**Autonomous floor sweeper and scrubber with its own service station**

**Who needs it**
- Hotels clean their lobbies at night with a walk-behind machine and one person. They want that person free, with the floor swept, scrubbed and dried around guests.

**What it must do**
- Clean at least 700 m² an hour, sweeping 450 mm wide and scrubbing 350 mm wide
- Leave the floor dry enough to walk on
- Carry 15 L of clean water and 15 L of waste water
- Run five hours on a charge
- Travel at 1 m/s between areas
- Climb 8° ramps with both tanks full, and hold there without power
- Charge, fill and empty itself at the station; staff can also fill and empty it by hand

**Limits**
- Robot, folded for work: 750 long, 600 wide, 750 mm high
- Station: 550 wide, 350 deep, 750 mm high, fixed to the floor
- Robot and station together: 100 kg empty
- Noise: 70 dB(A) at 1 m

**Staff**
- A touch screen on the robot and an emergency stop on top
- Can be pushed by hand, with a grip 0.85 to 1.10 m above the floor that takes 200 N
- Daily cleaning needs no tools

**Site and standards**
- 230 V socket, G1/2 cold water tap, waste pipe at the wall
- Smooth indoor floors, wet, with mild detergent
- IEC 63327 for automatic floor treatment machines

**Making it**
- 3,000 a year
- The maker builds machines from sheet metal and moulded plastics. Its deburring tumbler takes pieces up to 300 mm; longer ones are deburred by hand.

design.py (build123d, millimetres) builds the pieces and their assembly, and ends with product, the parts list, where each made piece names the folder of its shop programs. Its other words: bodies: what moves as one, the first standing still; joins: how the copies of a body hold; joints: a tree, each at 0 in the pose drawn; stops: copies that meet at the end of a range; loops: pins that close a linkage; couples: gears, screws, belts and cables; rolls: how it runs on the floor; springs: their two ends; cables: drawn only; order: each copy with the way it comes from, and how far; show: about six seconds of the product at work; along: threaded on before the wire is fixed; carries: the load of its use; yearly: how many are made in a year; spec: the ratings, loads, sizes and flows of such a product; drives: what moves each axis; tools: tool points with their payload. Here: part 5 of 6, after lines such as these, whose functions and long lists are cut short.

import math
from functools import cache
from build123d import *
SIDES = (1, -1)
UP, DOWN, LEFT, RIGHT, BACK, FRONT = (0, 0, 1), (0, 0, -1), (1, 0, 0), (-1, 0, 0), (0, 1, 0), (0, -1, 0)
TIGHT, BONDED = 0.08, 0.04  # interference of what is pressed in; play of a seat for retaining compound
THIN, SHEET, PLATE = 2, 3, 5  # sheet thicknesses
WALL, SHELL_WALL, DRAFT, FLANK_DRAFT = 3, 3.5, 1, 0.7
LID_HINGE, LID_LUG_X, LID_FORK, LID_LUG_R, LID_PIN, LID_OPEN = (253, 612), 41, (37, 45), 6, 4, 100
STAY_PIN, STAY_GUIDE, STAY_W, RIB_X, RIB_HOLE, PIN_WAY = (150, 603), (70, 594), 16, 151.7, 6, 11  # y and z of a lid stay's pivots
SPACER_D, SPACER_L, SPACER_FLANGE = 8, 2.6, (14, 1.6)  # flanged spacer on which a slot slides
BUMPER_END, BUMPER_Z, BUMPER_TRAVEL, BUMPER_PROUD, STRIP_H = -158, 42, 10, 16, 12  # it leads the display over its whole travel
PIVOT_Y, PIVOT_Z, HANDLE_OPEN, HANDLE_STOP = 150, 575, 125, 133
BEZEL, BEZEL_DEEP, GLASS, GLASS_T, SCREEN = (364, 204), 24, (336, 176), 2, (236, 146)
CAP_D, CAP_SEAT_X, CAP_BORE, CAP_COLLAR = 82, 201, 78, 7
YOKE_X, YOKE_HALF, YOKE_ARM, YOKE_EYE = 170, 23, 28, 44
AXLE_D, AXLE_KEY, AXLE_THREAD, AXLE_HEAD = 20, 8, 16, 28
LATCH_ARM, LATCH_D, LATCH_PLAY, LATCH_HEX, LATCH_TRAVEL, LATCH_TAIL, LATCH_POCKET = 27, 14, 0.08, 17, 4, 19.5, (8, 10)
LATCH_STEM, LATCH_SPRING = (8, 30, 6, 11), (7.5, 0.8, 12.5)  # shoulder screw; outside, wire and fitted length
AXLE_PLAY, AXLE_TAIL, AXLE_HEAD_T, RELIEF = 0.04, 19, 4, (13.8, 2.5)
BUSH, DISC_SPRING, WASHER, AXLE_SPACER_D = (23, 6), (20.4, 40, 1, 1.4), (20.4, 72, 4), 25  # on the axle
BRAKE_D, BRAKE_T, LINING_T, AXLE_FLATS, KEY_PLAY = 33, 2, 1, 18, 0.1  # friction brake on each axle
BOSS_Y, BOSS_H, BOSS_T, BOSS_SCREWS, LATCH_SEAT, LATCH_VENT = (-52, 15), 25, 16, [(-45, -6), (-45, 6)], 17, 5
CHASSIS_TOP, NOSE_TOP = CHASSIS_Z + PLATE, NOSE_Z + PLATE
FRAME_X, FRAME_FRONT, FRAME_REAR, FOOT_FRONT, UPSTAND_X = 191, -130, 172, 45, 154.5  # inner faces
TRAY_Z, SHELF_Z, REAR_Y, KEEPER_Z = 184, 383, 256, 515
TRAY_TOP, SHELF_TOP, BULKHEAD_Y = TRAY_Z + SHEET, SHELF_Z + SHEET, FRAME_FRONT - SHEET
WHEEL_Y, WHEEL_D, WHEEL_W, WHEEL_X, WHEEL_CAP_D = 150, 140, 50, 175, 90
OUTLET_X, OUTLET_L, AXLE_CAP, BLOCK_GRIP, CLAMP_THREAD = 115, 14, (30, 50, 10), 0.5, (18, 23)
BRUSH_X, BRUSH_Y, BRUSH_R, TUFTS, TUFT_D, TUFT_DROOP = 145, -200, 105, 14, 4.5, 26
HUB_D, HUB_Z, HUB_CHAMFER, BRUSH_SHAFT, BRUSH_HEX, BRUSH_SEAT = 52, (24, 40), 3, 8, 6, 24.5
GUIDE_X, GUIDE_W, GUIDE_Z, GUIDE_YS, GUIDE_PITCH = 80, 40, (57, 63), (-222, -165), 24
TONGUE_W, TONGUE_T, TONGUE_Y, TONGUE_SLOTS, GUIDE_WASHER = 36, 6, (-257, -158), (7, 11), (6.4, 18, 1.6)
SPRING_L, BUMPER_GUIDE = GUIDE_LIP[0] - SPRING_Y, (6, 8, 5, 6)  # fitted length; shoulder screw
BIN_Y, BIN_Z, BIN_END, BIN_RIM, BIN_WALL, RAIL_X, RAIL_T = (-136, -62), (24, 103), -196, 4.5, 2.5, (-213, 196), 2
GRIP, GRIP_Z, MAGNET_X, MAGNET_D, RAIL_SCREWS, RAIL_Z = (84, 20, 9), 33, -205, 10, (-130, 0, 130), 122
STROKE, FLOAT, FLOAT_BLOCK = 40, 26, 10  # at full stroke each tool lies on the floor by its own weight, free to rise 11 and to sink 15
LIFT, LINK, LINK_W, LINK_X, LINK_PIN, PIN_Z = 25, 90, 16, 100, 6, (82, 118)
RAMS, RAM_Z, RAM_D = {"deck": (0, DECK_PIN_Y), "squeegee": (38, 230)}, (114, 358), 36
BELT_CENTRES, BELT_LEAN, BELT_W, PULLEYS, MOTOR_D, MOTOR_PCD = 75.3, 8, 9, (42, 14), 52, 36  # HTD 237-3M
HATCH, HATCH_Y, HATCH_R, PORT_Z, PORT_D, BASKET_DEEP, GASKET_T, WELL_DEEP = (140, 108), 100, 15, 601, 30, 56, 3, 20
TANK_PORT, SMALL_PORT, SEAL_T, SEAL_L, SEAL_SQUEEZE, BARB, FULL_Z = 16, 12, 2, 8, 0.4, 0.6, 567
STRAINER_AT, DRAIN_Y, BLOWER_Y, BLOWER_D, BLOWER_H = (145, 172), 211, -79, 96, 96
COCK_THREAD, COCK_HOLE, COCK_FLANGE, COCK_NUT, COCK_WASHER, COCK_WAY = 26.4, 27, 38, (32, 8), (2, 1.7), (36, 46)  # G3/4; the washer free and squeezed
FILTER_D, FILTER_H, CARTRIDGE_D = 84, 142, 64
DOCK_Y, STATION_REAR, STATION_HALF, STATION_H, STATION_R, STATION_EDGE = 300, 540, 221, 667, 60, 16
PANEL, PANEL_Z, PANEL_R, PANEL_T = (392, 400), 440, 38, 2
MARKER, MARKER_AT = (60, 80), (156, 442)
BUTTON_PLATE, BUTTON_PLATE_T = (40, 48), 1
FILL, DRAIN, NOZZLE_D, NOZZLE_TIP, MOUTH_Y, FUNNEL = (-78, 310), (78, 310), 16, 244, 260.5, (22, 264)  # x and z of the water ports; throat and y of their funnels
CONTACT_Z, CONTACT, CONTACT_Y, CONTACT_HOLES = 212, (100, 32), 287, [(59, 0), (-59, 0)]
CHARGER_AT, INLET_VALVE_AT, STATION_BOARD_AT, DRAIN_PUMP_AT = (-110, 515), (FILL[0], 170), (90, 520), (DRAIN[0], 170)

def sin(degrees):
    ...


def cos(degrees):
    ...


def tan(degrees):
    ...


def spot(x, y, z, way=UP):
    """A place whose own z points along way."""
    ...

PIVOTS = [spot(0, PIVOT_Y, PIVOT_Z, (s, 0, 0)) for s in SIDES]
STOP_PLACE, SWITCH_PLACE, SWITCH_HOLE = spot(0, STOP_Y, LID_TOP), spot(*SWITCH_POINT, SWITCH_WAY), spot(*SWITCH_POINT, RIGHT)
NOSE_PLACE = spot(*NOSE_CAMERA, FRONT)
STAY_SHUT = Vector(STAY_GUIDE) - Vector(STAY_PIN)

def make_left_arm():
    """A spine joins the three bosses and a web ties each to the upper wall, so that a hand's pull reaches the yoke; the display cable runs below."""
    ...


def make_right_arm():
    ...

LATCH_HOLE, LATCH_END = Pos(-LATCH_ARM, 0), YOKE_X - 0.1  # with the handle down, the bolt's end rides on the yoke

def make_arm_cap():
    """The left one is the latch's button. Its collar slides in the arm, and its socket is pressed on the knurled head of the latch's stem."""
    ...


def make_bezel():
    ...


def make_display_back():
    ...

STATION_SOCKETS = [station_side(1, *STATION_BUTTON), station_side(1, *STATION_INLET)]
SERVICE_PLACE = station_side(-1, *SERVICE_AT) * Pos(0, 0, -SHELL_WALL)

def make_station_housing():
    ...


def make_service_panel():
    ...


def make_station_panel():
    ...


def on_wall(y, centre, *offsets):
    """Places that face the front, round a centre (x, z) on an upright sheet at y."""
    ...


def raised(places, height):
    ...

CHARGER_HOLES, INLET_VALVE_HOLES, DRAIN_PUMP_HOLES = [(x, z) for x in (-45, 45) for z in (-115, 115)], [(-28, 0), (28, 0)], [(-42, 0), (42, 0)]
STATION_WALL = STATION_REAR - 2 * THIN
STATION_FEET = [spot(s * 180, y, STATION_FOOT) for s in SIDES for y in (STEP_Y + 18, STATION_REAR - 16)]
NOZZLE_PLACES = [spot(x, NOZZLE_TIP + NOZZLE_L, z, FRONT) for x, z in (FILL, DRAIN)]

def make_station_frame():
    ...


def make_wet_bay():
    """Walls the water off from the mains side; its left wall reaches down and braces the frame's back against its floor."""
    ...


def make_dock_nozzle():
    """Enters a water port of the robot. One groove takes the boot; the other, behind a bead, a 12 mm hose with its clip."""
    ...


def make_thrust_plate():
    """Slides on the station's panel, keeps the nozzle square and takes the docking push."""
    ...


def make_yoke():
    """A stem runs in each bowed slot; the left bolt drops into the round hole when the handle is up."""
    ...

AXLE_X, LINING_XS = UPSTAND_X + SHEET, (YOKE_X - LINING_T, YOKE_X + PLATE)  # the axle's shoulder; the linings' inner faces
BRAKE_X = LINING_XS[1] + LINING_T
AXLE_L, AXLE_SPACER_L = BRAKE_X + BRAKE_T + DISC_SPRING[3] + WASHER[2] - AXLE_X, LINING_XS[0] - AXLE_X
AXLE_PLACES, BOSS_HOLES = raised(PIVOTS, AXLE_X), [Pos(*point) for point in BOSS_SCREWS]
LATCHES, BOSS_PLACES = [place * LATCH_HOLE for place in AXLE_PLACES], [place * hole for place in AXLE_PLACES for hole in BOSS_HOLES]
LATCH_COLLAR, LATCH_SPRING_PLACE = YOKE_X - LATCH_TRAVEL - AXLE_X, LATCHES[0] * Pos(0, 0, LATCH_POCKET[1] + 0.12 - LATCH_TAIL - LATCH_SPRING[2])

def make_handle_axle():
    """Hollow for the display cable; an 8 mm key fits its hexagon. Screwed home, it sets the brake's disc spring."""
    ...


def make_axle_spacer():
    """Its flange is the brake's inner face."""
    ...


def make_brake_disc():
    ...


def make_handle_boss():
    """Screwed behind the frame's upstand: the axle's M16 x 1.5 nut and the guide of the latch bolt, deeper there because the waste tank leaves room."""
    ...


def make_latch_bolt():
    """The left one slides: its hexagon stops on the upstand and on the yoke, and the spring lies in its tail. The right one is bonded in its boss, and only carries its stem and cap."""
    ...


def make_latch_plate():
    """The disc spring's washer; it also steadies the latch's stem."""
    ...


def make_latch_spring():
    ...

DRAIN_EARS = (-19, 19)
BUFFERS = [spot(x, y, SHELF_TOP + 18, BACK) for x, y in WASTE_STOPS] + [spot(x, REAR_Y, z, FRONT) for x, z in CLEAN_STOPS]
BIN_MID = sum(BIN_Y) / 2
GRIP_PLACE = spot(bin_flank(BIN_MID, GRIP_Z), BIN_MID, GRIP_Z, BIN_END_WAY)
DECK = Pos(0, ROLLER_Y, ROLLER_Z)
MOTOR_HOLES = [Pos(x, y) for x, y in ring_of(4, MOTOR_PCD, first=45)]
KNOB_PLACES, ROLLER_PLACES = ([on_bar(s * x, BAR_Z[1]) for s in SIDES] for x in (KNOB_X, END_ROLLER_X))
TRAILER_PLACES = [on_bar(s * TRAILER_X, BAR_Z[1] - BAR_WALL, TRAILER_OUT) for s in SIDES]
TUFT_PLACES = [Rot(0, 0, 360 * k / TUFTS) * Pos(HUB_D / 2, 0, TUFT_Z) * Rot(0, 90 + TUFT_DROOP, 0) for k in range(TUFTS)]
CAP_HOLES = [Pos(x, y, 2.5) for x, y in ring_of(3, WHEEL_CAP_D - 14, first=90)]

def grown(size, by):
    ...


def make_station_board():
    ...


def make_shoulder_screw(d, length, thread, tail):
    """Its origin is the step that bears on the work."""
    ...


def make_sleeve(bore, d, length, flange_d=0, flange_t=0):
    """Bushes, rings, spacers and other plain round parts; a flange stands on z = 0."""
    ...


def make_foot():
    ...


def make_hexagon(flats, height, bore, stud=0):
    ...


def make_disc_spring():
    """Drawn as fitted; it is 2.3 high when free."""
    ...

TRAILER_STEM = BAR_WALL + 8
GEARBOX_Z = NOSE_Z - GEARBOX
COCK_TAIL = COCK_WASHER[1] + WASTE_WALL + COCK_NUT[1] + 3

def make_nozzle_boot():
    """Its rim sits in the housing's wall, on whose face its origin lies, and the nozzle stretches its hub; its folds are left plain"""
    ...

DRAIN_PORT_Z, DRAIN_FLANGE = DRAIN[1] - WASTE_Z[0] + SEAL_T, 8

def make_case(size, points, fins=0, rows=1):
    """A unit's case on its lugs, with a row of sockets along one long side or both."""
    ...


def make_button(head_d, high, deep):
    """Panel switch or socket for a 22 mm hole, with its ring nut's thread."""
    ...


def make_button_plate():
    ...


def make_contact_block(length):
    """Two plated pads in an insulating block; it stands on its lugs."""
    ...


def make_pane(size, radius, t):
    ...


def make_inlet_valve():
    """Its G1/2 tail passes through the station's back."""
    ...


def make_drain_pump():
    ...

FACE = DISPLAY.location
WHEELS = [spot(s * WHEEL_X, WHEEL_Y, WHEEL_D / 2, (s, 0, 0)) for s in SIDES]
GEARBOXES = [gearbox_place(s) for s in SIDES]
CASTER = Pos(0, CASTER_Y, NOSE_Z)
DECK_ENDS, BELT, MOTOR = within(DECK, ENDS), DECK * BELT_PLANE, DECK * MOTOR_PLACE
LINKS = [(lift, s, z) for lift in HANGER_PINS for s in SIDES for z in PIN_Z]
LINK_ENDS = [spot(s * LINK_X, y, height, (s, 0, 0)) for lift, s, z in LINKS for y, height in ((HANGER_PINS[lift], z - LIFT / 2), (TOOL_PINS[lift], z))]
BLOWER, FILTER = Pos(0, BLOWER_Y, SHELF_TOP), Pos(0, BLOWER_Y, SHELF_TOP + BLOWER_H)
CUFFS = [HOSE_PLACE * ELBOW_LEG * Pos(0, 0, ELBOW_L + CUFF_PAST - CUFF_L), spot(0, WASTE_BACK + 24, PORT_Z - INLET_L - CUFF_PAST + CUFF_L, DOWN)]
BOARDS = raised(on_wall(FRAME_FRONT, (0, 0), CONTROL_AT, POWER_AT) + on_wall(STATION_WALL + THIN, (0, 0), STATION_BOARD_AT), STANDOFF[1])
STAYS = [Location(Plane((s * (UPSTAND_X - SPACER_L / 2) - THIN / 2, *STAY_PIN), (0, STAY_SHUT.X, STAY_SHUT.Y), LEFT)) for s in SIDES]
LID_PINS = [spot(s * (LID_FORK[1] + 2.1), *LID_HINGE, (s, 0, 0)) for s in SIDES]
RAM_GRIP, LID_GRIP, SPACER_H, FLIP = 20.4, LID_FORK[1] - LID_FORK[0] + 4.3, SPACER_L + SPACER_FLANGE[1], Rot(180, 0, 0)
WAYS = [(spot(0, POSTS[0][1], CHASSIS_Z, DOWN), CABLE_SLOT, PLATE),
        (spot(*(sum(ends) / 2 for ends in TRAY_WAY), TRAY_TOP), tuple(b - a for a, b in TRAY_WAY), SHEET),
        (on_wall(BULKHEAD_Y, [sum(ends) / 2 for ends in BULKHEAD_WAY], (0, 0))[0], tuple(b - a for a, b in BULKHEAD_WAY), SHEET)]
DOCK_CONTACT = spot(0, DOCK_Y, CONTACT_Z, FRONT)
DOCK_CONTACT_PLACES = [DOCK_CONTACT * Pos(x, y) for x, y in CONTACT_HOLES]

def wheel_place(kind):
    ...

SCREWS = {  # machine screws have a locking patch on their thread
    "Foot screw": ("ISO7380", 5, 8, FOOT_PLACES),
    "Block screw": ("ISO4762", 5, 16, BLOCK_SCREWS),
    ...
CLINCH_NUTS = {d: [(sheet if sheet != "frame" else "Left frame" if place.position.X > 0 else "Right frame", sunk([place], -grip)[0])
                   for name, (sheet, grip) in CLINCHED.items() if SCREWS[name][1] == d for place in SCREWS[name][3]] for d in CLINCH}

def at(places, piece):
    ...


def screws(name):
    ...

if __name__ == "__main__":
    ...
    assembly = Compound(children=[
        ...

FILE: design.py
        Location() * make_yoke(),  # Yoke-1
        FACE * make_bezel(),  # Bezel-1
        FACE * make_pane(GLASS, 0, GLASS_T),  # Glass-1
        FACE * Pos(0, 0, -GLASS_T) * make_pane(SCREEN, 2, 12),  # Screen-1
        FACE * make_display_back(),  # Display back-1
        *screws("Head screw"),  # Head screw
        Location() * make_left_arm(),  # Left arm-1
        Location() * make_right_arm(),  # Right arm-1
        *screws("Arm screw"),  # Arm screw
        *at(raised(PIVOTS, YOKE_X + (PLATE - BUSH[1]) / 2), make_sleeve(AXLE_D + 0.06, BUSH[0] + TIGHT, BUSH[1])),  # Handle bush
        *at([place for x in LINING_XS for place in raised(PIVOTS, x)], make_sleeve(BUSH[0] + 0.2, BRAKE_D, LINING_T)),  # Brake lining
        *at(AXLE_PLACES, make_axle_spacer()),  # Axle spacer
        *at(raised(PIVOTS, BRAKE_X), make_brake_disc()),  # Brake disc
        *at(raised(PIVOTS, BRAKE_X + BRAKE_T), make_disc_spring()),  # Disc spring
        *at(raised(AXLE_PLACES, AXLE_L - WASHER[2]), make_latch_plate()),  # Latch plate
        *at(AXLE_PLACES, make_handle_axle()),  # Handle axle
        AXLE_PLACES[0] * Pos(0, 0, AXLE_L + AXLE_HEAD_T + 1) * FLIP * make_sleeve(6.4, AXLE_KEY + TIGHT, AXLE_TAIL + AXLE_L + AXLE_HEAD_T + 2, 12, 1),  # Cable liner-1
        *at(raised(PIVOTS, UPSTAND_X), make_handle_boss()),  # Handle boss
        *screws("Boss screw"),  # Boss screw
        LATCH_SPRING_PLACE * make_latch_spring(),  # Latch spring-1
        *at(LATCHES, make_latch_bolt()),  # Latch bolt

        *at(raised(LATCHES, LATCH_END - AXLE_X), make_shoulder_screw(*LATCH_STEM)),  # Latch stem
        *at(raised(PIVOTS, CAP_SEAT_X), make_arm_cap()),  # Arm cap
        Location() * make_station_frame(),  # Station frame-1
        *at(STATION_FEET, make_foot()),  # Station foot
        Location() * make_station_housing(),  # Station housing-1
        *screws("Station screw"),  # Station screw
        Location() * make_station_panel(),  # Station panel-1
        spot(MARKER_AT[0], DOCK_Y - PANEL_T, MARKER_AT[1], FRONT) * make_pane(grown(MARKER, -0.1), 5, 10),  # Marker light-1
        *at(NOZZLE_PLACES, make_dock_nozzle()),  # Dock nozzle
        *at(raised(NOZZLE_PLACES, -SHEET), make_thrust_plate()),  # Thrust plate
        *at(raised(NOZZLE_PLACES, -SHEET - PANEL_T), make_nozzle_boot()),  # Nozzle boot
        *screws("Station link screw"),  # Station link screw
        Location() * make_wet_bay(),  # Wet bay-1
        *screws("Station bay screw"),  # Station bay screw
        SERVICE_PLACE * make_service_panel(),  # Service panel-1
        *screws("Station panel screw"),  # Station panel screw
        DOCK_CONTACT * make_contact_block(DOCK_Y - CONTACT_Y),  # Station contact-1
        *screws("Station contact screw"),  # Station contact screw
        *at(raised(DOCK_CONTACT_PLACES, -SHELL_WALL - 3.2), make_hexagon(7, 3.2, 4)),  # Station contact nut
        on_wall(STATION_WALL, CHARGER_AT, (0, 0))[0] * make_case((115, 205, 55), tuple(CHARGER_HOLES), 9),  # Charger-1
        on_wall(STATION_WALL, INLET_VALVE_AT, (0, 0))[0] * make_inlet_valve(),  # Inlet valve-1
        on_wall(STATION_WALL, DRAIN_PUMP_AT, (0, 0))[0] * make_drain_pump(),  # Drain pump-1
        *screws("Station unit screw"),  # Station unit screw
        *screws("Station earth screw"),  # Station earth screw
        BOARDS[2] * make_station_board(),  # Station board-1
        *screws("Station board screw"),  # Station board screw
        STATION_SOCKETS[0] * make_button_plate(),  # Button plate-1
        STATION_SOCKETS[0] * Pos(0, 0, BUTTON_PLATE_T) * make_button(22, 6, 24),  # Station button-1
        STATION_SOCKETS[1] * make_button(34, 30, 26),  # Mains inlet-1
        *at(raised([STOP_PLACE], -WALL - 5) + raised([SWITCH_PLACE, *STATION_SOCKETS], -SHELL_WALL - 5), make_sleeve(22, 28, 5)),  # Ring nut
    ])


# ---------------------------------------------------------------- Product

GREY, DARK, BLACK, ORANGE, STEEL, POWDER = "#7d7e84 plastic", "#3a3b41 plastic", "black plastic", "#e0782a plastic", "stainless steel", "black paint"
MADE = {
    ("mild steel S235", POWDER): ["Chassis", "Link hanger", "Left frame", "Right frame", "Tray", "Bulkhead", "Shelf", "Rear plate", "Yoke", "Latch plate", "Station frame", "Wet bay"],
    ("mild steel S235", "#6f7278 paint"): ["Service panel"],
    ("stainless steel 304", STEEL): ["Drive plate", "Idler plate", "Idler cover", "Deck bracket", "Lift link", "Lid stay", "Squeegee carrier", "Front strap", "Rear strap", "Spray bar", "Bumper spring", "Latch spring", "Brake disc"],
    ("stainless steel 303", STEEL): ["Drive shaft", "Idler shaft", "Handle axle", "Axle spacer", "Dock nozzle"],
    ("stainless steel 420", STEEL): ["Latch bolt"],  # hardened and tempered
    ("aluminium 6061-T6", "aluminium"): ["Axle block", "Axle cap", "Bearing housing"],
    ("aluminium 7075-T6", "aluminium"): ["Handle boss"],
    ("aluminium 6063-T6", "black anodised aluminium"): ["Deck hood", "Deck ramp", "Bin rail", "Guide block"],
    ("aluminium 6063-T6", "#3a3b41 paint"): ["Side door"],
    ("aluminium A380", "dark grey paint"): ["Squeegee bar"],
    ("PC-ABS", GREY): ["Front shell", "Rear cover", "Top lid", "Left arm", "Right arm", "Arm cap", "Display back"],
    ("PC-ABS", "#a4a5a8 plastic"): ["Bezel"],
    ("PP", DARK): ["Base shell"],
    ("ABS", DARK): ["Bumper", "Bin", "Belt guard", "Tank lid", "Exhaust duct"],
    ("ABS V0", "#6f7278 plastic"): ["Station housing"],
    ("ABS", ORANGE): ["Bin grip", "Wheel cap"],
    ("PA6", ORANGE): ["End roller"],
    ("acetal (POM)", "white plastic"): ["Float block", "Bumper tongue"],
    ("acetal (POM)", BLACK): ["Brush hub", "Thrust plate"],
    ("PP", BLACK): ["Basket", "Filler"],
    ("HDPE", "#d8dcd8 plastic"): ["Clean tank", "Waste tank"],
    ("acrylic", "#10131c plastic"): ["Station panel"],
    ("rubber EPDM", "black rubber"): ["Bumper strip", "Bin lip", "Tank pad"],
    ("foam", "black rubber"): ["Tank gasket", "Tank buffer"],
    ("rubber NR", "#7a2230 rubber"): ["Front blade", "Rear blade", "End seal"],
    ("FR4", "green plastic"): ["Control board", "Power board", "Station board"],
}


def bought(name, finish=None, grams=None, material=None, threads=()):
    words = {"bought": name, "finish": finish, "grams": grams, "material": material, "threads": list(threads)}
    return {key: value for key, value in words.items() if value}


PITCH = {3: 0.5, 4: 0.7, 5: 0.8, 6: 1, 16: 1.5, 22: 1, COCK_THREAD: 1.814}


def thread(d, start, length, male=False):
    """A thread along z from the point start."""
    return {"male": male, "d": d, "pitch": PITCH[d], "from": list(start), "to": [start[0], start[1], start[2] + length]}


def shoulder_screw(d, length, size, tail):
    return bought(f"stainless shoulder screw {d} x {length}, M{size}", STEEL, material="stainless steel 304", threads=[thread(size, (0, 0, 0), -tail, True)])


HUB_MOTOR, CASTER_UNIT, TRAILER_UNIT = "brushless hub motor 24 V 160 W, 140 mm TPU tyre, 1400-line encoder, spring-applied 8 N m brake with hand release", "swivel caster 60 mm nylon, 80 kg", "swivel castor 25 mm with M6 stem"
BRUSH_UNIT, ROLLER_UNIT = "DC motor 24 V 15 W with 40:1 worm gearbox and 6 mm hexagon output", "brushless motor 24 V 120 W 3000 rpm with Hall sensors and driver"
RAM_UNIT, BLOWER_UNIT = "tubular linear actuator 24 V 400 N, self-locking, with Hall feedback and end switches", "brushless bypass vacuum motor 24 V 250 W 15 kPa with driver"
SEALS = {"Small seal": SMALL_PORT, "Water seal": TANK_PORT, "Large seal": PORT_D}
PANEL_THREAD = [thread(22, (0, 0, 0), -14, True)]
BOUGHT = {
    "Hub stator": bought(HUB_MOTOR, "steel", 1900, "steel"),
    "Hub rotor": bought(HUB_MOTOR, "dark grey paint", 1050, "aluminium", [thread(3, (*tuple(hole.position)[:2], WHEEL_W), -7) for hole in CAP_HOLES]),
    "Tyre": bought(HUB_MOTOR, "#2c2c2e rubber", 250, "TPU"),
    "Caster plate": bought(CASTER_UNIT, "zinc steel", 110, "steel"), "Caster fork": bought(CASTER_UNIT, "zinc steel", 210, "steel"), "Caster wheel": bought(CASTER_UNIT, "dark grey plastic", 90, "PA6"),
    "Trailer stem": bought(TRAILER_UNIT, STEEL, 6, "stainless steel 304", [thread(6, (0, 0, 0), TRAILER_STEM, True)]),
    "Trailer fork": bought(TRAILER_UNIT, BLACK, 14, "PA6"), "Trailer wheel": bought(TRAILER_UNIT, BLACK, 6, "PA6"),
    "Brush motor": bought(BRUSH_UNIT, "blackened steel", 340, "steel"),
    "Brush spindle": bought(BRUSH_UNIT, STEEL, 30, "stainless steel 304", [thread(4, (0, 0, BRUSH_SEAT), 11)]),
    "Tuft": bought("tuft of 0.3 mm nylon bristles with anchor wire, 4.5 x 93", BLACK, 1, "PA6"),
    "Roller": bought("roller brush 80 x 400, nylon tufts on a PP core, 15 mm hexagon drive", "#23262e plastic", 650, "PP"),
    "Roller motor": bought(ROLLER_UNIT, "blackened steel", 850, "steel", [thread(4, tuple(hole.position), -8) for hole in MOTOR_HOLES]),
    "Roller rotor": bought(ROLLER_UNIT, "steel", 300, "steel"),
    "Roller pulley": bought("toothed pulley HTD 3M, 42 teeth, one flange, 12 mm D bore", "aluminium", 36, "aluminium"),
    "Motor pulley": bought("toothed pulley HTD 3M, 14 teeth, two flanges, 8 mm D bore", "aluminium", 4, "aluminium"),
    "Belt": bought("toothed belt HTD 237-3M-9", "black rubber", 6, "rubber"),
    "Bearing outer ring": bought("BEARING 6001"), "Bearing inner ring": bought("BEARING 6001"),
    "Shaft clip": bought("DIN6799 9"), "Pin clip": bought("DIN6799 5"), "Lid clip": bought("DIN6799 3.2"), "Magnet": bought(f"MAGNET {MAGNET_D}x3"),
    "Clinch nut M4": bought("CLINCH M4"), "Clinch nut M5": bought("CLINCH M5"), "Pivot nut": bought("ISO7040 M5", STEEL), "Trailer nut": bought("ISO7040 M6", STEEL),
    "Station contact nut": bought("ISO4032 M4", STEEL), "Standoff": bought("STANDOFF M3x8"), "Station foot": bought("FOOT 20x3"),
    "Post": bought("hexagon spacer M5 x 35, male and female", "zinc steel", 13, "steel", [thread(5, (0, 0, 0), -5, True), thread(5, (0, 0, TRAY_Z - CHASSIS_TOP), -10)]),
    "Grommet": bought("push-in cable grommet for a 12 mm hole", "black rubber", material="TPE"),
    **{f"{sheet} edge guard": bought(f"edge protector strip for {t} mm sheet", "black rubber", material="TPE") for sheet, (_, _, t) in zip(("Chassis", "Tray", "Bulkhead"), WAYS)},
    "Cable liner": bought("slit cable bushing 6.4 x 8 x 51", "black rubber", material="TPE"),
    **{name: bought(f"EPDM tank grommet for a {d} mm spigot", "black rubber", material="rubber EPDM") for name, d in SEALS.items()},
    "Spacer": bought("stainless flanged spacer 5.2 x 8 x 2.6", STEEL, material="stainless steel 303"),
    "Disc spring": bought("disc spring DIN 2093 C 40", "blackened steel", material="spring steel"), "Latch stem": shoulder_screw(*LATCH_STEM),
    "Stay pin": bought("snap-in pivot pin 8 and 6 mm", BLACK, material="acetal (POM)"), "Lid pin": bought("stainless clevis pin 4 x 15 with groove", STEEL, material="stainless steel 303"),
    "Link bush": bought("polymer flanged bush 6 x 8 x 4", "dark grey plastic", material="acetal (POM)"),
    "Handle bush": bought("polymer sleeve bush 20 x 23 x 6", "dark grey plastic", material="acetal (POM)"),
    "Brake lining": bought("friction washer 23.2 x 33 x 1 of resin-bonded brake lining", "#5a4a3a plastic", material="phenolic laminate"),
    "Link pivot": shoulder_screw(6, 4, 5, 10), "Bumper guide": shoulder_screw(*BUMPER_GUIDE), "Roller pivot": shoulder_screw(8, 16, 6, 11),
    "Guide washer": bought("large stainless washer ISO 7093, 6.4 x 18 x 1.6", STEEL, material="stainless steel 304"),
    "Clevis pin": bought("hardened stainless clevis pin 6 x 23 with groove", STEEL, material="stainless steel 420"),
    "Actuator": bought(RAM_UNIT, "aluminium", 620, "aluminium"), "Actuator rod": bought(RAM_UNIT, STEEL, 130, "stainless steel 304"),
    "Knob": bought("star knob 38 with M6 x 14 stud", ORANGE, 20, "PA6", [thread(6, (0, 0, 0), -14, True)]),
    "Blower": bought(BLOWER_UNIT, BLACK, 900, "PA6-GF30"), "Impeller": bought(BLOWER_UNIT, "aluminium", 180, "aluminium"),
    "Muffler": bought("foam-lined angle silencer, 30 mm pipe to 25 mm hose", BLACK, 70, "PP"), "Air filter": bought("top-opening filter can 84 x 142 with 30 mm side inlet and bottom outlet", BLACK, 130, "PP"),
    "Filter cartridge": bought("washable pleated air filter cartridge 64 x 133 with sealing cap and grip", "white plastic", 70, "PP"),
    "Hose cuff": bought("screw-on cuff of a 25 mm polyurethane stretch hose with spring wire, 300 long closed and 520 free", "black rubber", material="TPE"),
    "Inlet elbow": bought("elbow 30 mm, 90 degrees, with 25 mm hose barb", BLACK, material="PP"),
    "Squeegee elbow": bought("snap-in hose elbow 25 mm, 45 degrees, with barb and sealing rib", BLACK, material="PP"),
    "Float valve": bought("float shut-off with ball, cage and splash cup for a 30 mm pipe", "white plastic", 55, "PP"),
    "Drain valve": bought("motorised angle drain valve 24 V 5 W with sealed coupling", BLACK, 190, "PP",
                          [{"male": False, "d": 4, "pitch": PITCH[4], "from": [0, REAR_Y - DRAIN_Y, DRAIN_PORT_Z + dz], "to": [0, REAR_Y - DRAIN_Y - DRAIN_FLANGE, DRAIN_PORT_Z + dz]} for dz in DRAIN_EARS]),
    "Fill coupling": bought("water coupling with check valve and lip seals, 16 mm", BLACK, 30, "acetal (POM)"),
    "Overflow tee": bought("reducing tee 30 mm with an angled 13 mm hose barb", BLACK, material="PP"), "Filler cap": bought("tapered rubber plug 39 mm with grip", "#2f6fd0 rubber", material="rubber EPDM"),
    "Drain cock": bought("quarter-turn bulkhead drain cock G3/4, 20 mm bore", BLACK, 45, "PP", [thread(COCK_THREAD, (0, 0, 0), -COCK_TAIL, True)]),
    "Cock nut": bought("back nut G3/4, 32 across flats", BLACK, material="PP", threads=[thread(COCK_THREAD, (0, 0, 0), COCK_NUT[1])]),
    "Cock washer": bought("flat EPDM washer for G3/4, 38 x 2", "black rubber", material="rubber EPDM"), "Exhaust spigot": bought("push-in flanged spigot for a 25 mm hose", "black rubber", material="TPE"),
    "Nozzle boot": bought("EPDM bellows grommet, 12 mm in a 50 mm hole", "black rubber", material="rubber EPDM"),
    "Strainer": bought("tank strainer, 80 mesh, with 6 mm barb", "white plastic", 20, "PP"),
    "Pump": bought("diaphragm dosing pump 24 V 8 W 0.5 L/min", BLACK, 160, "PP"), "Water valve": bought("solenoid valve 24 V 5 W, 6 mm barbs", BLACK, 90, "PP"),
    "Spray elbow": bought("push-fit elbow 8 mm with 6 mm barb", BLACK, material="acetal (POM)"), "Spray cap": bought("push-fit end cap 8 mm", BLACK, material="acetal (POM)"),
    "Battery": bought("LiFePO4 battery 25.6 V 50 Ah with protection board and thermistor", "#27313f plastic", 12000, "ABS"),
    "Fuse": bought("fuse holder with a 60 A and a 10 A fuse", BLACK, 60, "PA6"), "Fuse block": bought("fuse block with minus bar and 15 A, 10 A and 7.5 A blade fuses", BLACK, 70, "PA6"),
    "Contactor": bought("DC contactor 80 A with 12 V coil", BLACK, 190, "PA6"), "Charge diode": bought("ideal diode module 40 A with a 30 A fuse", "black anodised aluminium", 70, "aluminium"),
    "Converter": bought("DC converter 24 V to 12 V 10 A", "aluminium", 300, "aluminium"),
    "Computer": bought("fanless navigation computer 12 V 25 W with Wi-Fi, mobile data and inertial unit", "black anodised aluminium", 750, "aluminium"),
    "Wheel driver": bought("dual hub motor servo driver 24 V 2 x 30 A peak, CAN, with two brake outputs", "black anodised aluminium", 430, "aluminium"),
    "Lidar": bought("planar lidar 12 V 3 W, 25 m", BLACK, 170, "PC"), "Depth camera": bought("snap-in depth camera module 5 V 2 W", BLACK, 45, "PC"), "Camera": bought("stereo camera module 5 V 1 W", BLACK, 25, "PC"),
    "Ultrasonic sensor": bought("sealed ultrasonic sensor 5 V, 18 mm", BLACK, 12, "ABS"), "Range sensor": bought("time-of-flight range sensor 5 V", BLACK, 8, "PC"),
    "Level gauge": bought("water pressure level sensor 5 V, 0 to 3 kPa, output 0.5 to 4.5 V", BLACK, 6, "PC"), "Level switch": bought("optical level switch 5 V", BLACK, 6, "PC"),
    "Sensor hub": bought("sensor hub 5 V, five ports to CAN", BLACK, 25, "ABS"), "Dock link": bought("infrared homing beacon and serial data transceiver 5 V", BLACK, 8, "PC"),
    "Bump switch": bought("sealed optical proximity switch 5 V, 15 mm range", BLACK, 5, "ABS"), "Cliff sensor": bought("sealed infrared drop-off sensor 5 V with switching output", BLACK, 6, "PC"),
    "Light bar": bought("LED light bar 12 V 1 W", "#5aa0ff plastic", 12, "PC"), "Marker light": bought("backlit docking marker 24 V 1 W", "#e8f2ff plastic", 40, "acrylic"),
    "Stop button": bought("emergency stop button 22 mm, two break contacts", "#a01c1c plastic", 45, "PA6", PANEL_THREAD), "Main switch": bought("latching push switch 22 mm, 24 V 10 A", BLACK, 25, "PA6", PANEL_THREAD),
    "Station button": bought("push button 22 mm, 24 V", DARK, 25, "PA6", PANEL_THREAD), "Mains inlet": bought("fused mains connector 230 V 10 A for a 22 mm hole, with 30 mA RCD plug", BLACK, 50, "PA6", PANEL_THREAD),
    "Button plate": bought("legend plate 40 x 48 x 1 for a 22 mm push button", "aluminium", material="aluminium"),
    "Ring nut": bought("panel ring nut M22 x 1", BLACK, 2, "PA6", [thread(22, (0, 0, 0), 5)]),
    "Charge contact": bought("charging pad block, two poles, 30 A", BLACK, 110, "PA6"), "Station contact": bought("sprung charging contact block, two poles, 30 A, with home switch", BLACK, 90, "PA6"),
    "Glass": bought("black-bordered touch glass 336 x 176 x 2", "#2b2b30 plastic", material="glass"), "Screen": bought("10.1 inch display 12 V 6 W with driver board and loudspeaker", BLACK, 420, "ABS"),
    "Charger": bought("LiFePO4 charger 230 V to 29.2 V 20 A with 24 V auxiliary output", "aluminium", 1800, "aluminium"),
    "Inlet valve": bought("solenoid inlet valve 24 V 6 W, G1/2, normally closed, with 4 L/min flow regulator", "white plastic", 130, "PP"), "Drain pump": bought("drain pump 24 V 20 W", BLACK, 520, "PP"),
    **{name: bought(f"{standard} {'' if standard == 'TAPPING' else 'M'}{d}x{length}", STEEL) for name, (standard, d, length, _) in SCREWS.items()},
    **{name: bought(f"knurled thumb screw M{d} x {length}, stainless with a black head", BLACK, 4, "stainless steel 304", [thread(d, (0, 0, 0), -length, True)])
       for name, (standard, d, length, _) in SCREWS.items() if standard == "THUMB"},
}
PIECES = {**{name: {"folder": name.lower().replace(" ", "_"), "material": material, "finish": finish} for (material, finish), names in MADE.items() for name in names}, **BOUGHT}
PIECES["Handle axle"]["threads"] = [thread(AXLE_THREAD, (0, 0, -RELIEF[1]), RELIEF[1] - AXLE_TAIL, True)]
PIECES["Handle boss"]["threads"] = [thread(AXLE_THREAD, (0, 0, 0), -BOSS_T), *(thread(5, (*point, 0), -BOSS_T) for point in BOSS_SCREWS)]


def copies(name, first=1, last=None):
    """The copies first to last of a piece; all of them, for a screw."""
    last = last or (len(SCREWS[name][3]) if name in SCREWS and first == 1 else first)
    return [f"{name}-{k}" for k in range(first, last + 1)]


def one(*names):
    return [f"{name}-1" for name in names]


def pair(*names):
    return [f"{name}-{k}" for name in names for k in (1, 2)]


def share(name, k, count):
    """The kth run of count copies."""
    return copies(name, (k - 1) * count + 1, k * count)


def clinch_nuts(sheet):
    """Each nut of a sheet with its place."""
    return {f"Clinch nut M{d}-{k}": place for d, nuts in CLINCH_NUTS.items() for k, (owner, place) in enumerate(nuts, 1) if owner == sheet}


HANDS = {1: "left", 2: "right"}
LINK_NAMES = [f"{lift} link {'left' if s > 0 else 'right'} {'upper' if z == PIN_Z[1] else 'lower'}" for lift, s, z in LINKS]
RAM_NAMES = dict(enumerate(RAMS, 1))
BODIES = {
    "frame": [],
    **{f"{hand} wheel": [f"Hub rotor-{k}", f"Tyre-{k}", f"Wheel cap-{k}", *share("Cap screw", k, 3)] for k, hand in HANDS.items()},
    "caster fork": one("Caster fork"), "caster wheel": one("Caster wheel"),
    **{f"{hand} brush": [f"Brush spindle-{k}", f"Brush hub-{k}", f"Hub screw-{k}", *share("Tuft", k, TUFTS)] for k, hand in HANDS.items()},
    "bumper": one("Bumper", "Bumper strip") + pair("Bumper tongue") + copies("Tongue screw"),
    "bin": one("Bin", "Bin grip") + ["Magnet-2"],
    "deck": one("Deck hood", "Deck ramp", "Bin lip", "Drive plate", "Idler plate", "Idler cover", "Deck bracket", "Roller motor", "Belt", "Belt guard", "Spray bar", "Spray elbow", "Spray cap")
    + pair("Bearing housing") + copies("Bearing outer ring", 1, 4) + copies("Link pivot", 1, 8)[1::2] + copies("Pivot nut", 1, 8)[1::2]
    + [copy for name in ("Hood screw", "Ramp screw", "Idler screw", "Bracket screw", "Housing screw", "Motor screw", "Guard screw") for copy in copies(name)],
    "roller": one("Roller", "Drive shaft", "Idler shaft", "Roller pulley") + pair("Shaft clip") + copies("Bearing inner ring", 1, 4),
    "roller rotor": one("Roller rotor", "Motor pulley"),
    **{name: [f"Lift link-{k}", *share("Link bush", k, 2)] for k, name in enumerate(LINK_NAMES, 1)},
    **{f"{lift} actuator": [f"Actuator-{k}", f"Clevis pin-{2 * k - 1}", f"Pin clip-{2 * k - 1}"] for k, lift in RAM_NAMES.items()},
    **{f"{lift} rod": [f"Actuator rod-{k}", f"Clevis pin-{2 * k}", f"Pin clip-{2 * k}"] for k, lift in RAM_NAMES.items()},
    "squeegee": one("Squeegee carrier", "Squeegee bar", "Front blade", "Rear blade", "Front strap", "Rear strap", "Squeegee elbow", "Hose cuff") + pair("End seal", "Knob", "Roller pivot", "Trailer stem", "Trailer nut")
    + copies("Strap screw") + copies("Link pivot", 9, 16)[1::2] + copies("Pivot nut", 9, 16)[1::2],
    **{f"{hand} {name.lower()}": [f"{name}-{k}"] for k, hand in HANDS.items() for name in ("End roller", "Trailer fork", "Trailer wheel")},
    **{f"{lift} block": [f"Float block-{k}"] for k, lift in RAM_NAMES.items()},
    "impeller": one("Impeller"), "filter cartridge": one("Filter cartridge"),
    "lid": one("Top lid", "Stop button", "Ring nut") + pair("Stay pin"),
    **{f"{hand} stay": [f"Lid stay-{k}"] for k, hand in HANDS.items()},
    "handle": one("Yoke", "Bezel", "Glass", "Screen", "Display back", "Left arm", "Right arm") + pair("Handle bush") + copies("Brake lining", 1, 4) + copies("Head screw") + copies("Arm screw"),
    "latch": one("Latch bolt", "Latch stem", "Arm cap"),
    "station": one("Station frame", "Station housing", "Station panel", "Marker light", "Station contact", "Charger", "Inlet valve", "Drain pump", "Station board", "Button plate", "Station button", "Mains inlet", "Wet bay", "Service panel")
    + pair("Dock nozzle", "Thrust plate", "Nozzle boot", "Station contact nut") + ["Dock link-2"] + copies("Grommet", 8, 10)
    + copies("Station foot", 1, 4) + copies("Standoff", 9, 12) + copies("Ring nut", 3, 4) + [*clinch_nuts("Station frame")] + [copy for name in SCREWS if name.startswith("Station") for copy in copies(name)],
}


def joint(name, kind, on, moves, place, axis, **words):
    return {"name": name, "type": kind, "on": on, "moves": moves, "at": list(place.position if isinstance(place, Location) else place), "axis": list(axis), **words}


def spinner(name, on, place, axis):
    return joint(name, "hinge", on, name, place, axis)


JOINTS = [
    *(spinner(f"{hand} wheel", "frame", WHEELS[k - 1] * Pos(0, 0, WHEEL_W / 2), LEFT) for k, hand in HANDS.items()),
    spinner("caster fork", "frame", CASTER * Pos(0, 0, -8), UP), spinner("caster wheel", "caster fork", CASTER * wheel_place("main"), LEFT),
    *(spinner(f"{hand} brush", "frame", GEARBOXES[k - 1] * Pos(0, 0, GEARBOX_Z), UP) for k, hand in HANDS.items()),
    joint("bumper", "slide", "frame", "bumper", (0, sum(GUIDE_YS) / 2, GUIDE_Z[0] - TONGUE_T / 2), BACK, range=[0, BUMPER_TRAVEL]),
    joint("bin", "slide", "frame", "bin", (0, BIN_MID, BIN_Z[1]), LEFT, range=[0, 470], comes_out=True, holds_by=pair("Magnet")),
    *(spinner(name, "frame", LINK_ENDS[2 * k], LEFT) for k, name in enumerate(LINK_NAMES)),
    joint("deck", "hinge", LINK_NAMES[0], "deck", LINK_ENDS[1], LEFT), joint("squeegee", "hinge", LINK_NAMES[4], "squeegee", LINK_ENDS[9], LEFT),
    *(spinner(f"{lift} actuator", "frame", (x, y, RAM_Z[1]), LEFT) for lift, (x, y) in RAMS.items()),
    *(joint(f"{lift} lift", "slide", f"{lift} actuator", f"{lift} rod", (x, y, CHASSIS_TOP + 20), DOWN, range=[0, STROKE], after={f"{lift} float": 0}) for lift, (x, y) in RAMS.items()),
    *(joint(f"{lift} float", "slide", lift, f"{lift} block", (x, y, RAM_Z[0]), DOWN, range=[0, FLOAT], holds_by="load", after={f"{lift} lift": STROKE})
      for lift, (x, y) in RAMS.items()),  # the floor lifts each tool off its actuator
    spinner("roller", "deck", DECK, LEFT), spinner("roller rotor", "deck", MOTOR, LEFT),
    *(spinner(f"{hand} end roller", "squeegee", ROLLER_PLACES[k - 1], UP) for k, hand in HANDS.items()),
    *(spinner(f"{hand} trailer fork", "squeegee", TRAILER_PLACES[k - 1], UP) for k, hand in HANDS.items()),
    *(spinner(f"{hand} trailer wheel", f"{hand} trailer fork", TRAILER_PLACES[k - 1] * wheel_place("trailer"), LEFT) for k, hand in HANDS.items()),
    spinner("impeller", "frame", BLOWER * Pos(0, 0, 44), UP),
    joint("lid", "hinge", "frame", "lid", (0, *LID_HINGE), RIGHT, range=[0, LID_OPEN], holds_by="hand"),
    joint("filter cartridge", "slide", "frame", "filter cartridge", FILTER * Pos(0, 0, FILTER_H), UP, range=[0, FILTER_H + 20], comes_out=True, holds_by="hand", after={"lid": LID_OPEN}),
    *(spinner(f"{hand} stay", "lid", STAYS[k - 1] * Pos(0, 0, THIN / 2), LEFT) for k, hand in HANDS.items()),
    joint("handle", "hinge", "frame", "handle", (0, PIVOT_Y, PIVOT_Z), RIGHT, range=[0, HANDLE_STOP], holds_by=one("Latch bolt", "Yoke")),
    joint("latch", "slide", "frame", "latch", LATCHES[0], LEFT, range=[0, LATCH_TRAVEL], after={"handle": HANDLE_OPEN}),
    joint("undock", "slide", "frame", "station", (FILL[0], NOZZLE_TIP, FILL[1]), BACK, range=[0, 900], comes_out=True),  # no guide: the robot drives off the station's nozzles
]
LOOPS = [
    *({"between": [name, lift], "at": list(LINK_ENDS[2 * k + 1].position), "axis": LEFT} for k, (name, (lift, *_)) in enumerate(zip(LINK_NAMES, LINKS)) if k % 4),
    *({"between": [f"{lift} rod", f"{lift} block"], "at": [x, y, RAM_Z[0]], "axis": LEFT} for lift, (x, y) in RAMS.items()),
    *({"between": [f"{hand} stay", "frame"], "type": "slot", "at": [s * (UPSTAND_X - SPACER_L / 2), *STAY_GUIDE], "axis": LEFT, "along": [0, *tuple(STAY_SHUT.normalized())[:2]]} for s, hand in zip(SIDES, HANDS.values())),
]
SEALED = [("Small seal-1", "Clean tank", "Strainer"), ("Small seal-2", "Clean tank", "Level gauge"), ("Large seal-1", "Clean tank", "Fill coupling"), ("Large seal-2", "Clean tank", "Overflow tee"),
          ("Small seal-3", "Waste tank", "Level switch"), ("Water seal-1", "Waste tank", "Drain valve"), ("Large seal-3", "Waste tank", "Inlet elbow"), ("Large seal-4", "Waste tank", "Air filter")]
JOINS = [
    *([f"Tuft-{k}", f"Brush hub-{(k - 1) // TUFTS + 1}", "press"] for k in range(1, 2 * TUFTS + 1)),  # stapled into their holes
    *([f"Link bush-{k}", f"Lift link-{(k + 1) // 2}", "press"] for k in range(1, 17)),
    *([f"Standoff-{k}", f"{sheet}-1", "press"] for k, sheet in enumerate(8 * ["Bulkhead"] + 4 * ["Station frame"] + 2 * ["Left frame"] + 2 * ["Right frame"], 1)),
    *([f"Clinch nut M{d}-{k}", f"{sheet}-1", "press"] for d, nuts in CLINCH_NUTS.items() for k, (sheet, _) in enumerate(nuts, 1)),
    *([f"Grommet-{k}", f"{sheet}-1", "press"] for k, sheet in enumerate(4 * ["Chassis"] + 2 * ["Rear plate"] + ["Left frame"] + 3 * ["Wet bay"], 1)),
    *([f"{sheet} edge guard-1", f"{sheet}-1", "press"] for sheet in ("Chassis", "Tray", "Bulkhead")),
    *([f"Bearing inner ring-{k}", "Drive shaft-1" if k <= 2 else "Idler shaft-1", "press"] for k in range(1, 5)),
    *([copy, "Yoke-1", "press"] for copy in pair("Handle bush")), ["Cable liner-1", "Handle axle-1", "press"],
    *([copy, "Yoke-1", "glue"] for copy in copies("Brake lining", 1, 4)), ["Latch bolt-2", "Handle boss-2", "glue"],
    *([seal, f"{piece}-1", "press"] for seal, *pieces in SEALED for piece in pieces),
    *([a + "-1", b + "-1", "press"] for a, b in [("Spray elbow", "Spray bar"), ("Spray cap", "Spray bar"), ("Float valve", "Air filter"), ("Air filter", "Blower"),
                                                 ("Muffler", "Blower"), ("Exhaust spigot", "Chassis"), ("Filler", "Overflow tee"), ("Filler cap", "Filler")]),  # push-fit sockets with their own seal and grip ring
    *([copy, "Top lid-1", "snap"] for copy in pair("Stay pin")), *([f"Arm cap-{k}", f"Latch stem-{k}", "press"] for k in HANDS),
    ["Hose cuff-1", "Squeegee elbow-1", "press"], ["Hose cuff-2", "Inlet elbow-1", "press"], ["Squeegee elbow-1", "Squeegee bar-1", "snap"], ["Depth camera-1", "Base shell-1", "snap"],
    *([f"Nozzle boot-{k}", piece, "press"] for k in HANDS for piece in ("Station housing-1", f"Dock nozzle-{k}")),
    *([f"Tank buffer-{k}", "Shelf-1" if k <= 2 else "Rear plate-1", "glue"] for k in range(1, len(BUFFERS) + 1)),
    *([copy, "Chassis-1", "glue"] for copy in pair("Tank pad")), *([copy, "Station frame-1", "glue"] for copy in copies("Station foot", 1, 4)),
    *([a + "-1", b + "-1", "glue"] for a, b in [("Light bar", "Rear cover"), ("Glass", "Bezel"), ("Screen", "Glass"), ("Bumper strip", "Bumper"), ("Bin grip", "Bin"), ("Magnet", "Bin rail"),
                                                ("Tank gasket", "Tank lid"), ("Roller pulley", "Drive shaft"), ("Motor pulley", "Roller rotor"), ("Station panel", "Station housing"), ("Marker light", "Station housing")]),
    ["Magnet-2", "Bin-1", "glue"], *([copy, "Squeegee bar-1", "glue"] for copy in pair("End seal")),
    *([f"Handle axle-{k}", f"Handle boss-{k}", "glue"] for k in HANDS), *([copy, "Squeegee bar-1", "glue"] for copy in pair("Roller pivot")),  # thread locker
    ["Basket-1", "Waste tank-1", "rests"], ["Tank gasket-1", "Waste tank-1", "rests"],
]


def put(names, way=None, travel=40, **words):
    return {"put": names if isinstance(names, list) else [names], **({"from": list(way), "travel": travel} if way else {}), **words}


def axis_of(place):
    return tuple(round(v, 4) for v in Plane(place).z_dir)


def along_axes(places, travel):
    """Steps that put each copy in along the z of its place, those of one direction together."""
    ways = {}
    for copy, place in places.items():
        ways.setdefault(axis_of(place), []).append(copy)
    return [put(names, way, travel) for way, names in ways.items()]


def fasten(name, first=1, last=None):
    _, _, length, places = SCREWS[name]
    return along_axes(dict(zip(copies(name, first, last), places[first - 1:])), length + 2)


def with_nuts(sheet):
    return [put(f"{sheet}-1"), *along_axes(clinch_nuts(sheet), 6)]


def group(name, *steps):
    return {"group": name, "steps": list(steps)}


def roller_end(k, plate, shaft, way):
    inward = tuple(-v for v in way)
    return [put(f"Bearing housing-{k}"), *(put([f"Bearing outer ring-{n}", f"Bearing inner ring-{n}"], way, 20) for n in (2 * k - 1, 2 * k)), put(shaft, inward), put(f"Shaft clip-{k}", FRONT, 20),
            put(plate, way), *fasten("Housing screw", 3 * k - 2, 3 * k)]


def link_steps(lift):
    steps = []
    for k, (name, s, z) in enumerate(LINKS, 1):
        if name == lift:
            steps += [group(f"link {k}", put(f"Lift link-{k}"), put(share("Link bush", k, 2), (-s, 0, 0), 8)), put(f"@link {k}", (s, 0, 0), 15), put(share("Link pivot", k, 2), (s, 0, 0), 16),
                      *({"put": [nut], "path": [[-s * 10, 0, 0], way]} for nut, way in zip(share("Pivot nut", k, 2), ([0, 0, -120], [0, 0, -120] if lift == "deck" else [0, 120, 0])))]
    return steps


def clevis(k):
    return [put(f"Clevis pin-{k}", RIGHT, 26), put(f"Pin clip-{k}", FRONT, 12)]


FACE_WAY, NAPE_WAY = axis_of(FACE), tuple(-v for v in axis_of(FACE))
ORDER = [
    put("Chassis-1"), put(one("Chassis edge guard", "Exhaust spigot"), DOWN), put(copies("Grommet", 3, 4), UP, 12), put("Link hanger-1", DOWN), *fasten("Hanger screw"), put(pair("Tank pad"), UP),
    group("caster", put(one("Caster plate", "Caster fork", "Caster wheel"))), put("@caster", DOWN), *fasten("Caster screw"),
    put(copies("Cliff sensor", 1, 4), DOWN), *fasten("Cliff screw"), put("Exhaust duct-1", DOWN), *fasten("Duct screw"),
    group("rail", put("Bin rail-1"), put("Magnet-1", UP, 6)), put("@rail", DOWN, 60), *fasten("Rail screw"), put(pair("Grommet"), BACK, 12),
    group("deck",
          put("Deck hood-1"), put("Deck bracket-1", BACK), {"put": ["Float block-1"], "path": [[8, 0, 0], [0, 40, 0]]}, *fasten("Bracket screw"), put("Spray bar-1", LEFT, 430),
          group("drive end", *roller_end(1, "Drive plate-1", "Drive shaft-1", RIGHT), put(one("Roller motor", "Roller rotor"), LEFT), *fasten("Motor screw"), put("Roller pulley-1", RIGHT),
                group("belt", put("Belt-1"), {"put": ["Motor pulley-1"], "path": [[0, 40 * sin(BELT_LEAN), -40 * cos(BELT_LEAN)], [-20, 0, 0]]}), put("@belt", RIGHT), put("Belt guard-1", RIGHT), *fasten("Guard screw")),
          put("@drive end", RIGHT, 130), group("ramp", put("Deck ramp-1"), put("Bin lip-1", LEFT, 410)), put("@ramp", FRONT),
          put("Idler plate-1", LEFT), *fasten("Hood screw"), *fasten("Ramp screw"), put("Spray elbow-1", LEFT), put("Spray cap-1", RIGHT)),
    put("@deck", DOWN, 170), *link_steps("deck"), put("Squeegee carrier-1", DOWN, 80), *link_steps("squeegee"), {"put": ["Float block-2"], "path": [[10, 0, 0], [0, 120, 0]]},
    put(pair("Axle block"), DOWN), *fasten("Block screw"),
    *(step for k, hand in HANDS.items() for step in (
        group(f"{hand} wheel", put([f"Hub stator-{k}", f"Hub rotor-{k}", f"Tyre-{k}"]), put(f"Wheel cap-{k}", axis_of(WHEELS[k - 1])), *fasten("Cap screw", 3 * k - 2, 3 * k)), put(f"@{hand} wheel", DOWN, 80))),
    put(pair("Axle cap"), DOWN), *fasten("Clamp screw"),
    group("base", put("Base shell-1"), put("Depth camera-1", axis_of(NOSE_PLACE))),
    put("@base", UP, 170), *fasten("Base screw"), put(pair("Post"), UP),
    group("clean tank", put("Clean tank-1"), put(pair("Small seal"), FRONT), put("Large seal-1", BACK), put("Large seal-2", UP), put(one("Strainer", "Level gauge"), FRONT), put("Fill coupling-1", BACK)), put("@clean tank", UP, 60),
    group("tray", *with_nuts("Tray"), put(["Tray edge guard-1", "Lidar-1", *pair("Spacer")], UP), *fasten("Lidar screw"), *fasten("Peg screw")), put("@tray", UP, 60), *fasten("Post screw"),
    group("shelf",
          *with_nuts("Shelf"), *(step for k in RAM_NAMES for step in (put([f"Actuator-{k}", f"Actuator rod-{k}"], DOWN), *clevis(2 * k - 1))),
          put(one("Blower", "Impeller"), UP), *fasten("Blower screw"), put("Muffler-1", LEFT), put("Air filter-1", UP), put(pair("Tank buffer"), BACK)),
    put("@shelf", UP, 300), *clevis(2), *clevis(4),
    group("left frame", *with_nuts("Left frame"), put(one("Pump", "Water valve"), RIGHT), *fasten("Water unit screw"), put("Lid stay-1", RIGHT), put("Spacer-3", RIGHT), *fasten("Stay screw", 1, 1),
          put(copies("Standoff", 13, 14), RIGHT, 12), put(["Range sensor-3", "Charge diode-1", "Grommet-7"], LEFT), *fasten("Flank sensor screw", 1, 2), *fasten("Diode screw")),
    group("right frame", *with_nuts("Right frame"), put(one("Converter", "Fuse block"), RIGHT), *fasten("Supply unit screw"), put("Lid stay-2", LEFT), put("Spacer-4", LEFT), *fasten("Stay screw", 2, 2),
          put(copies("Standoff", 15, 16), LEFT, 12), put("Range sensor-4", RIGHT), *fasten("Flank sensor screw", 3, 4)),
    *({"put": [f"@{hand} frame"], "path": [[0, 0, 5], [s * 150, 0, 0]]} for s, hand in zip(SIDES, HANDS.values())), *fasten("Foot screw"), *fasten("Tray screw"), *fasten("Shelf screw"),

    {"put": ["Battery-1"], "path": [[0, -14, 0], [0, 0, 12], [0, -230, 0]]}, *fasten("Battery screw"),
    group("bulkhead",
          *with_nuts("Bulkhead"), put(copies("Standoff", 1, 8), BACK, 12), put(one("Bulkhead edge guard", "Computer", "Wheel driver", "Fuse", "Contactor"), FRONT), *fasten("Bulkhead unit screw"),
          put(one("Control board", "Power board"), FRONT), *fasten("Board screw")),
    {"put": ["@bulkhead"], "path": [[0, 0, 20], [0, -120, 0]]}, *fasten("Bulkhead screw"),
    group("waste tank",
          put("Waste tank-1"), put(["Large seal-3", "Cock washer-1"], BACK), put(["Large seal-4", "Small seal-3"], FRONT), put(one("Inlet elbow", "Drain cock"), BACK), put("Level switch-1", FRONT),
          {"put": ["Cock nut-1"], "path": [[0, -120, 0], [-40, 0, 0], [0, 0, 260]]}, put("Hose cuff-2", DOWN, 20)),
    {"put": ["@waste tank"], "path": [[0, 380, 0]]}, {"put": ["Float valve-1"], "path": [[0, 100, 0], [0, 0, 120]]}, put("Basket-1", UP, 80),
    group("tank lid", put("Tank lid-1"), put("Tank gasket-1", DOWN)), put("@tank lid", UP),
    *({"put": [copy], "path": [[0, 0, -60], [0, 100, 0]]} for copy in one("Water seal", "Drain valve")),
    {"put": ["Overflow tee-1"], "path": [[0, 0, 30], [0, 100, 0]]}, put("Filler-1", UP, 260), put("Filler cap-1", UP),
    group("rear plate", *with_nuts("Rear plate"), put(copies("Grommet", 5, 6), BACK, 12), put(copies("Tank buffer", 3, 6), FRONT), put("Charge contact-1", BACK), *fasten("Contact screw")),
    put("@rear plate", BACK, 60), *fasten("Rear plate screw"), *fasten("Rear foot screw"), *fasten("Drain screw"), put(pair("Handle boss"), BACK, 160), *fasten("Boss screw"),
    group("front shell", put("Front shell-1"), put(["Camera-1", *copies("Ultrasonic sensor", 1, 3), *pair("Range sensor"), "Sensor hub-1"], BACK), *fasten("Front sensor screw"),
          put("Main switch-1", axis_of(SWITCH_PLACE)), put("Ring nut-2", axis_of(SWITCH_PLACE * Rot(180, 0, 0)))),
    put("@front shell", FRONT, 400), *fasten("Shoulder screw"),
    group("rear cover", put("Rear cover-1"), put("Light bar-1", BACK), put(["Camera-2", "Dock link-1"], FRONT), *fasten("Rear sensor screw")), put("@rear cover", BACK, 160), *fasten("Cover screw"),
    put("Filter cartridge-1", UP, FILTER_H + 20), group("lid", put("Top lid-1"), put("Stop button-1", UP), put("Ring nut-1", DOWN)), put("@lid", UP, 80),
    *along_axes(dict(zip(pair("Lid pin"), LID_PINS)), 18), put(pair("Lid clip"), FRONT, 8), *along_axes(dict(zip(pair("Stay pin"), PIVOTS)), 40),
    group("handle",
          put("Bezel-1"), group("display", put("Glass-1"), put("Screen-1", NAPE_WAY)), put("@display", FACE_WAY), put("Yoke-1", NAPE_WAY), put("Handle bush-1", LEFT), put("Handle bush-2", RIGHT),
          put(["Brake lining-2", "Brake lining-3"], LEFT, 6), put(["Brake lining-1", "Brake lining-4"], RIGHT, 6),
          put("Display back-1", NAPE_WAY), *fasten("Head screw"), put("Left arm-1", LEFT, 70), put("Right arm-1", RIGHT, 70), *fasten("Arm screw")),
    put("Latch spring-1", LEFT, 70), *(step for name in ("Latch bolt", "Axle spacer") for step in along_axes(dict(zip(pair(name), PIVOTS)), 70)), put("@handle", UP, 200),
    *(step for name in ("Brake disc", "Disc spring", "Latch plate", "Latch stem", "Handle axle") for step in along_axes(dict(zip(pair(name), PIVOTS)), 80)),
    put("Cable liner-1", LEFT, 80), *along_axes(dict(zip(pair("Arm cap"), PIVOTS)), 40),
    group("squeegee",
          put("Squeegee bar-1"), put(pair("End seal"), DOWN), put("Rear blade-1", DOWN), put("Front blade-1", FRONT), put("Rear strap-1", BACK), put("Front strap-1", FRONT), *fasten("Strap screw"),
          *(put([f"Trailer {name}-{k}" for name in ("stem", "fork", "wheel")], DOWN) for k in HANDS), put(pair("Trailer nut", "End roller"), UP), put(pair("Roller pivot"), UP), put("Squeegee elbow-1", UP),
          put("Hose cuff-1", axis_of(CUFFS[0]), 20)),
    put("@squeegee", BACK, 120), put(pair("Knob"), UP, 16),
    *(put([f"Brush motor-{k}", f"Brush spindle-{k}"], DOWN, 100) for k in HANDS), *fasten("Gearbox screw"),
    *(step for k, hand in HANDS.items() for step in (
        group(f"{hand} guide", put(f"Guide block-{k}"), *fasten("Spring peg", k, k), put(f"Bump switch-{k}", BACK), *fasten("Switch screw", k, k)), put(f"@{hand} guide", DOWN, 100))), *fasten("Guide screw"),
    group("bumper", put("Bumper-1"), put("Bumper strip-1", DOWN), put(pair("Bumper spring"), BACK, 10), put(pair("Bumper tongue"), DOWN), *fasten("Tongue screw")),
    put("@bumper", FRONT, 130), put(copies("Guide washer", 1, 4), DOWN), put(copies("Bumper guide", 1, 4), DOWN, 16),
    *(step for k, hand in HANDS.items() for step in (
        group(f"{hand} brush", put(f"Brush hub-{k}"), *(put(tuft, axis_of(GEARBOXES[k - 1] * place), 15) for tuft, place in zip(share("Tuft", k, TUFTS), TUFT_PLACES))), put(f"@{hand} brush", DOWN))),
    *fasten("Hub screw"),
    group("bin", put("Bin-1"), put("Magnet-2", UP, 6), put("Bin grip-1", axis_of(GRIP_PLACE))), put("@bin", LEFT, 480),
    put("Roller-1", LEFT, 460), group("idler end", *roller_end(2, "Idler cover-1", "Idler shaft-1", LEFT)), put("@idler end", LEFT, 100), *fasten("Idler screw"),
    *({"put": [door], "path": [[0, 0, -18], [s * 50, 0, 0]]} for s, door in zip(SIDES, pair("Side door"))), *fasten("Door screw"),
    group("station",
          *with_nuts("Station frame"), put(copies("Station foot", 1, 4), DOWN), put(copies("Standoff", 9, 12), BACK, 12), put(one("Charger", "Inlet valve", "Drain pump", "Station board"), FRONT),
          *fasten("Station unit screw"), *fasten("Station earth screw"), *fasten("Station board screw"),
          group("wet bay", put("Wet bay-1"), put(copies("Grommet", 8, 10), UP, 12)), put("@wet bay", FRONT, 220), *fasten("Station bay screw"),
          group("station housing", put("Station housing-1"), put("Station panel-1", FRONT), put(["Marker light-1", "Station contact-1", *pair("Nozzle boot")], FRONT, 50),
                put(pair("Thrust plate"), FRONT), put(pair("Dock nozzle"), FRONT, 70), put("Dock link-2", BACK), *fasten("Station link screw"),
                *fasten("Station contact screw"), put(pair("Station contact nut"), BACK), put("Button plate-1", axis_of(STATION_SOCKETS[0])),
                put(one("Station button", "Mains inlet"), axis_of(STATION_SOCKETS[0])), put(copies("Ring nut", 3, 4), axis_of(STATION_SOCKETS[0] * Rot(180, 0, 0)))),
          put("@station housing", FRONT, 260), *fasten("Station screw"), put("Service panel-1", axis_of(SERVICE_PLACE)), *fasten("Station panel screw")),
    put("@station", BACK, 120),
]

# ---------------------------------------------------------------- Cables and hoses

BEND = 3.5  # bend radius, in diameters
LEAD, RED, EARTH, RIBBON, TUBE, HOSE = "black rubber", "red plastic", "#9bb521 plastic", "grey plastic", "#dfe6ea plastic", "dark grey plastic"


def cable(d, finish, *corners):
    """Runs straight from corner to corner and rounds each; a corner is x, y, z and, unless it is on the frame, its body."""
    points, bodies = [Vector(corner[:3]) for corner in corners], [corner[3] if len(corner) > 3 else "frame" for corner in corners]
    ways = [(b - a).normalized() for a, b in zip(points, points[1:])]
    through = [(bodies[0], points[0], ways[0])]
    for name, point, before, after in zip(bodies[1:], points[1:], ways, ways[1:]):
        turn = before.get_angle(after)
        start, inward, steps = point - before * BEND * d * tan(turn / 2), (after - before * before.dot(after)).normalized(), math.ceil(turn / 46)
        for angle in (turn * k / steps for k in range(steps + 1)):
            through.append((name, start + (before * sin(angle) + inward * (1 - cos(angle))) * BEND * d, before * cos(angle) + inward * sin(angle)))
    through.append((bodies[-1], points[-1], ways[-1]))
    return {"d": d, "finish": finish, "through": [[name, list(point), list(way)] for name, point, way in through]}


def on(name, place):
    return (*place.position, name)


def in_station(*point):
    return (*point, "station")


def behind(face, deep, x=0):
    return face[0] + x, face[1] + deep, face[2]


def under(centre, high, deep, x):
    """A socket on the lower side of a unit on the bulkhead."""
    return centre[0] + x, BULKHEAD_Y - deep / 2 + 2, centre[1] - high / 2 - 4


def hub(s):
    return s * OUTLET_X, WHEEL_Y - OUTLET_L, WHEEL_D / 2
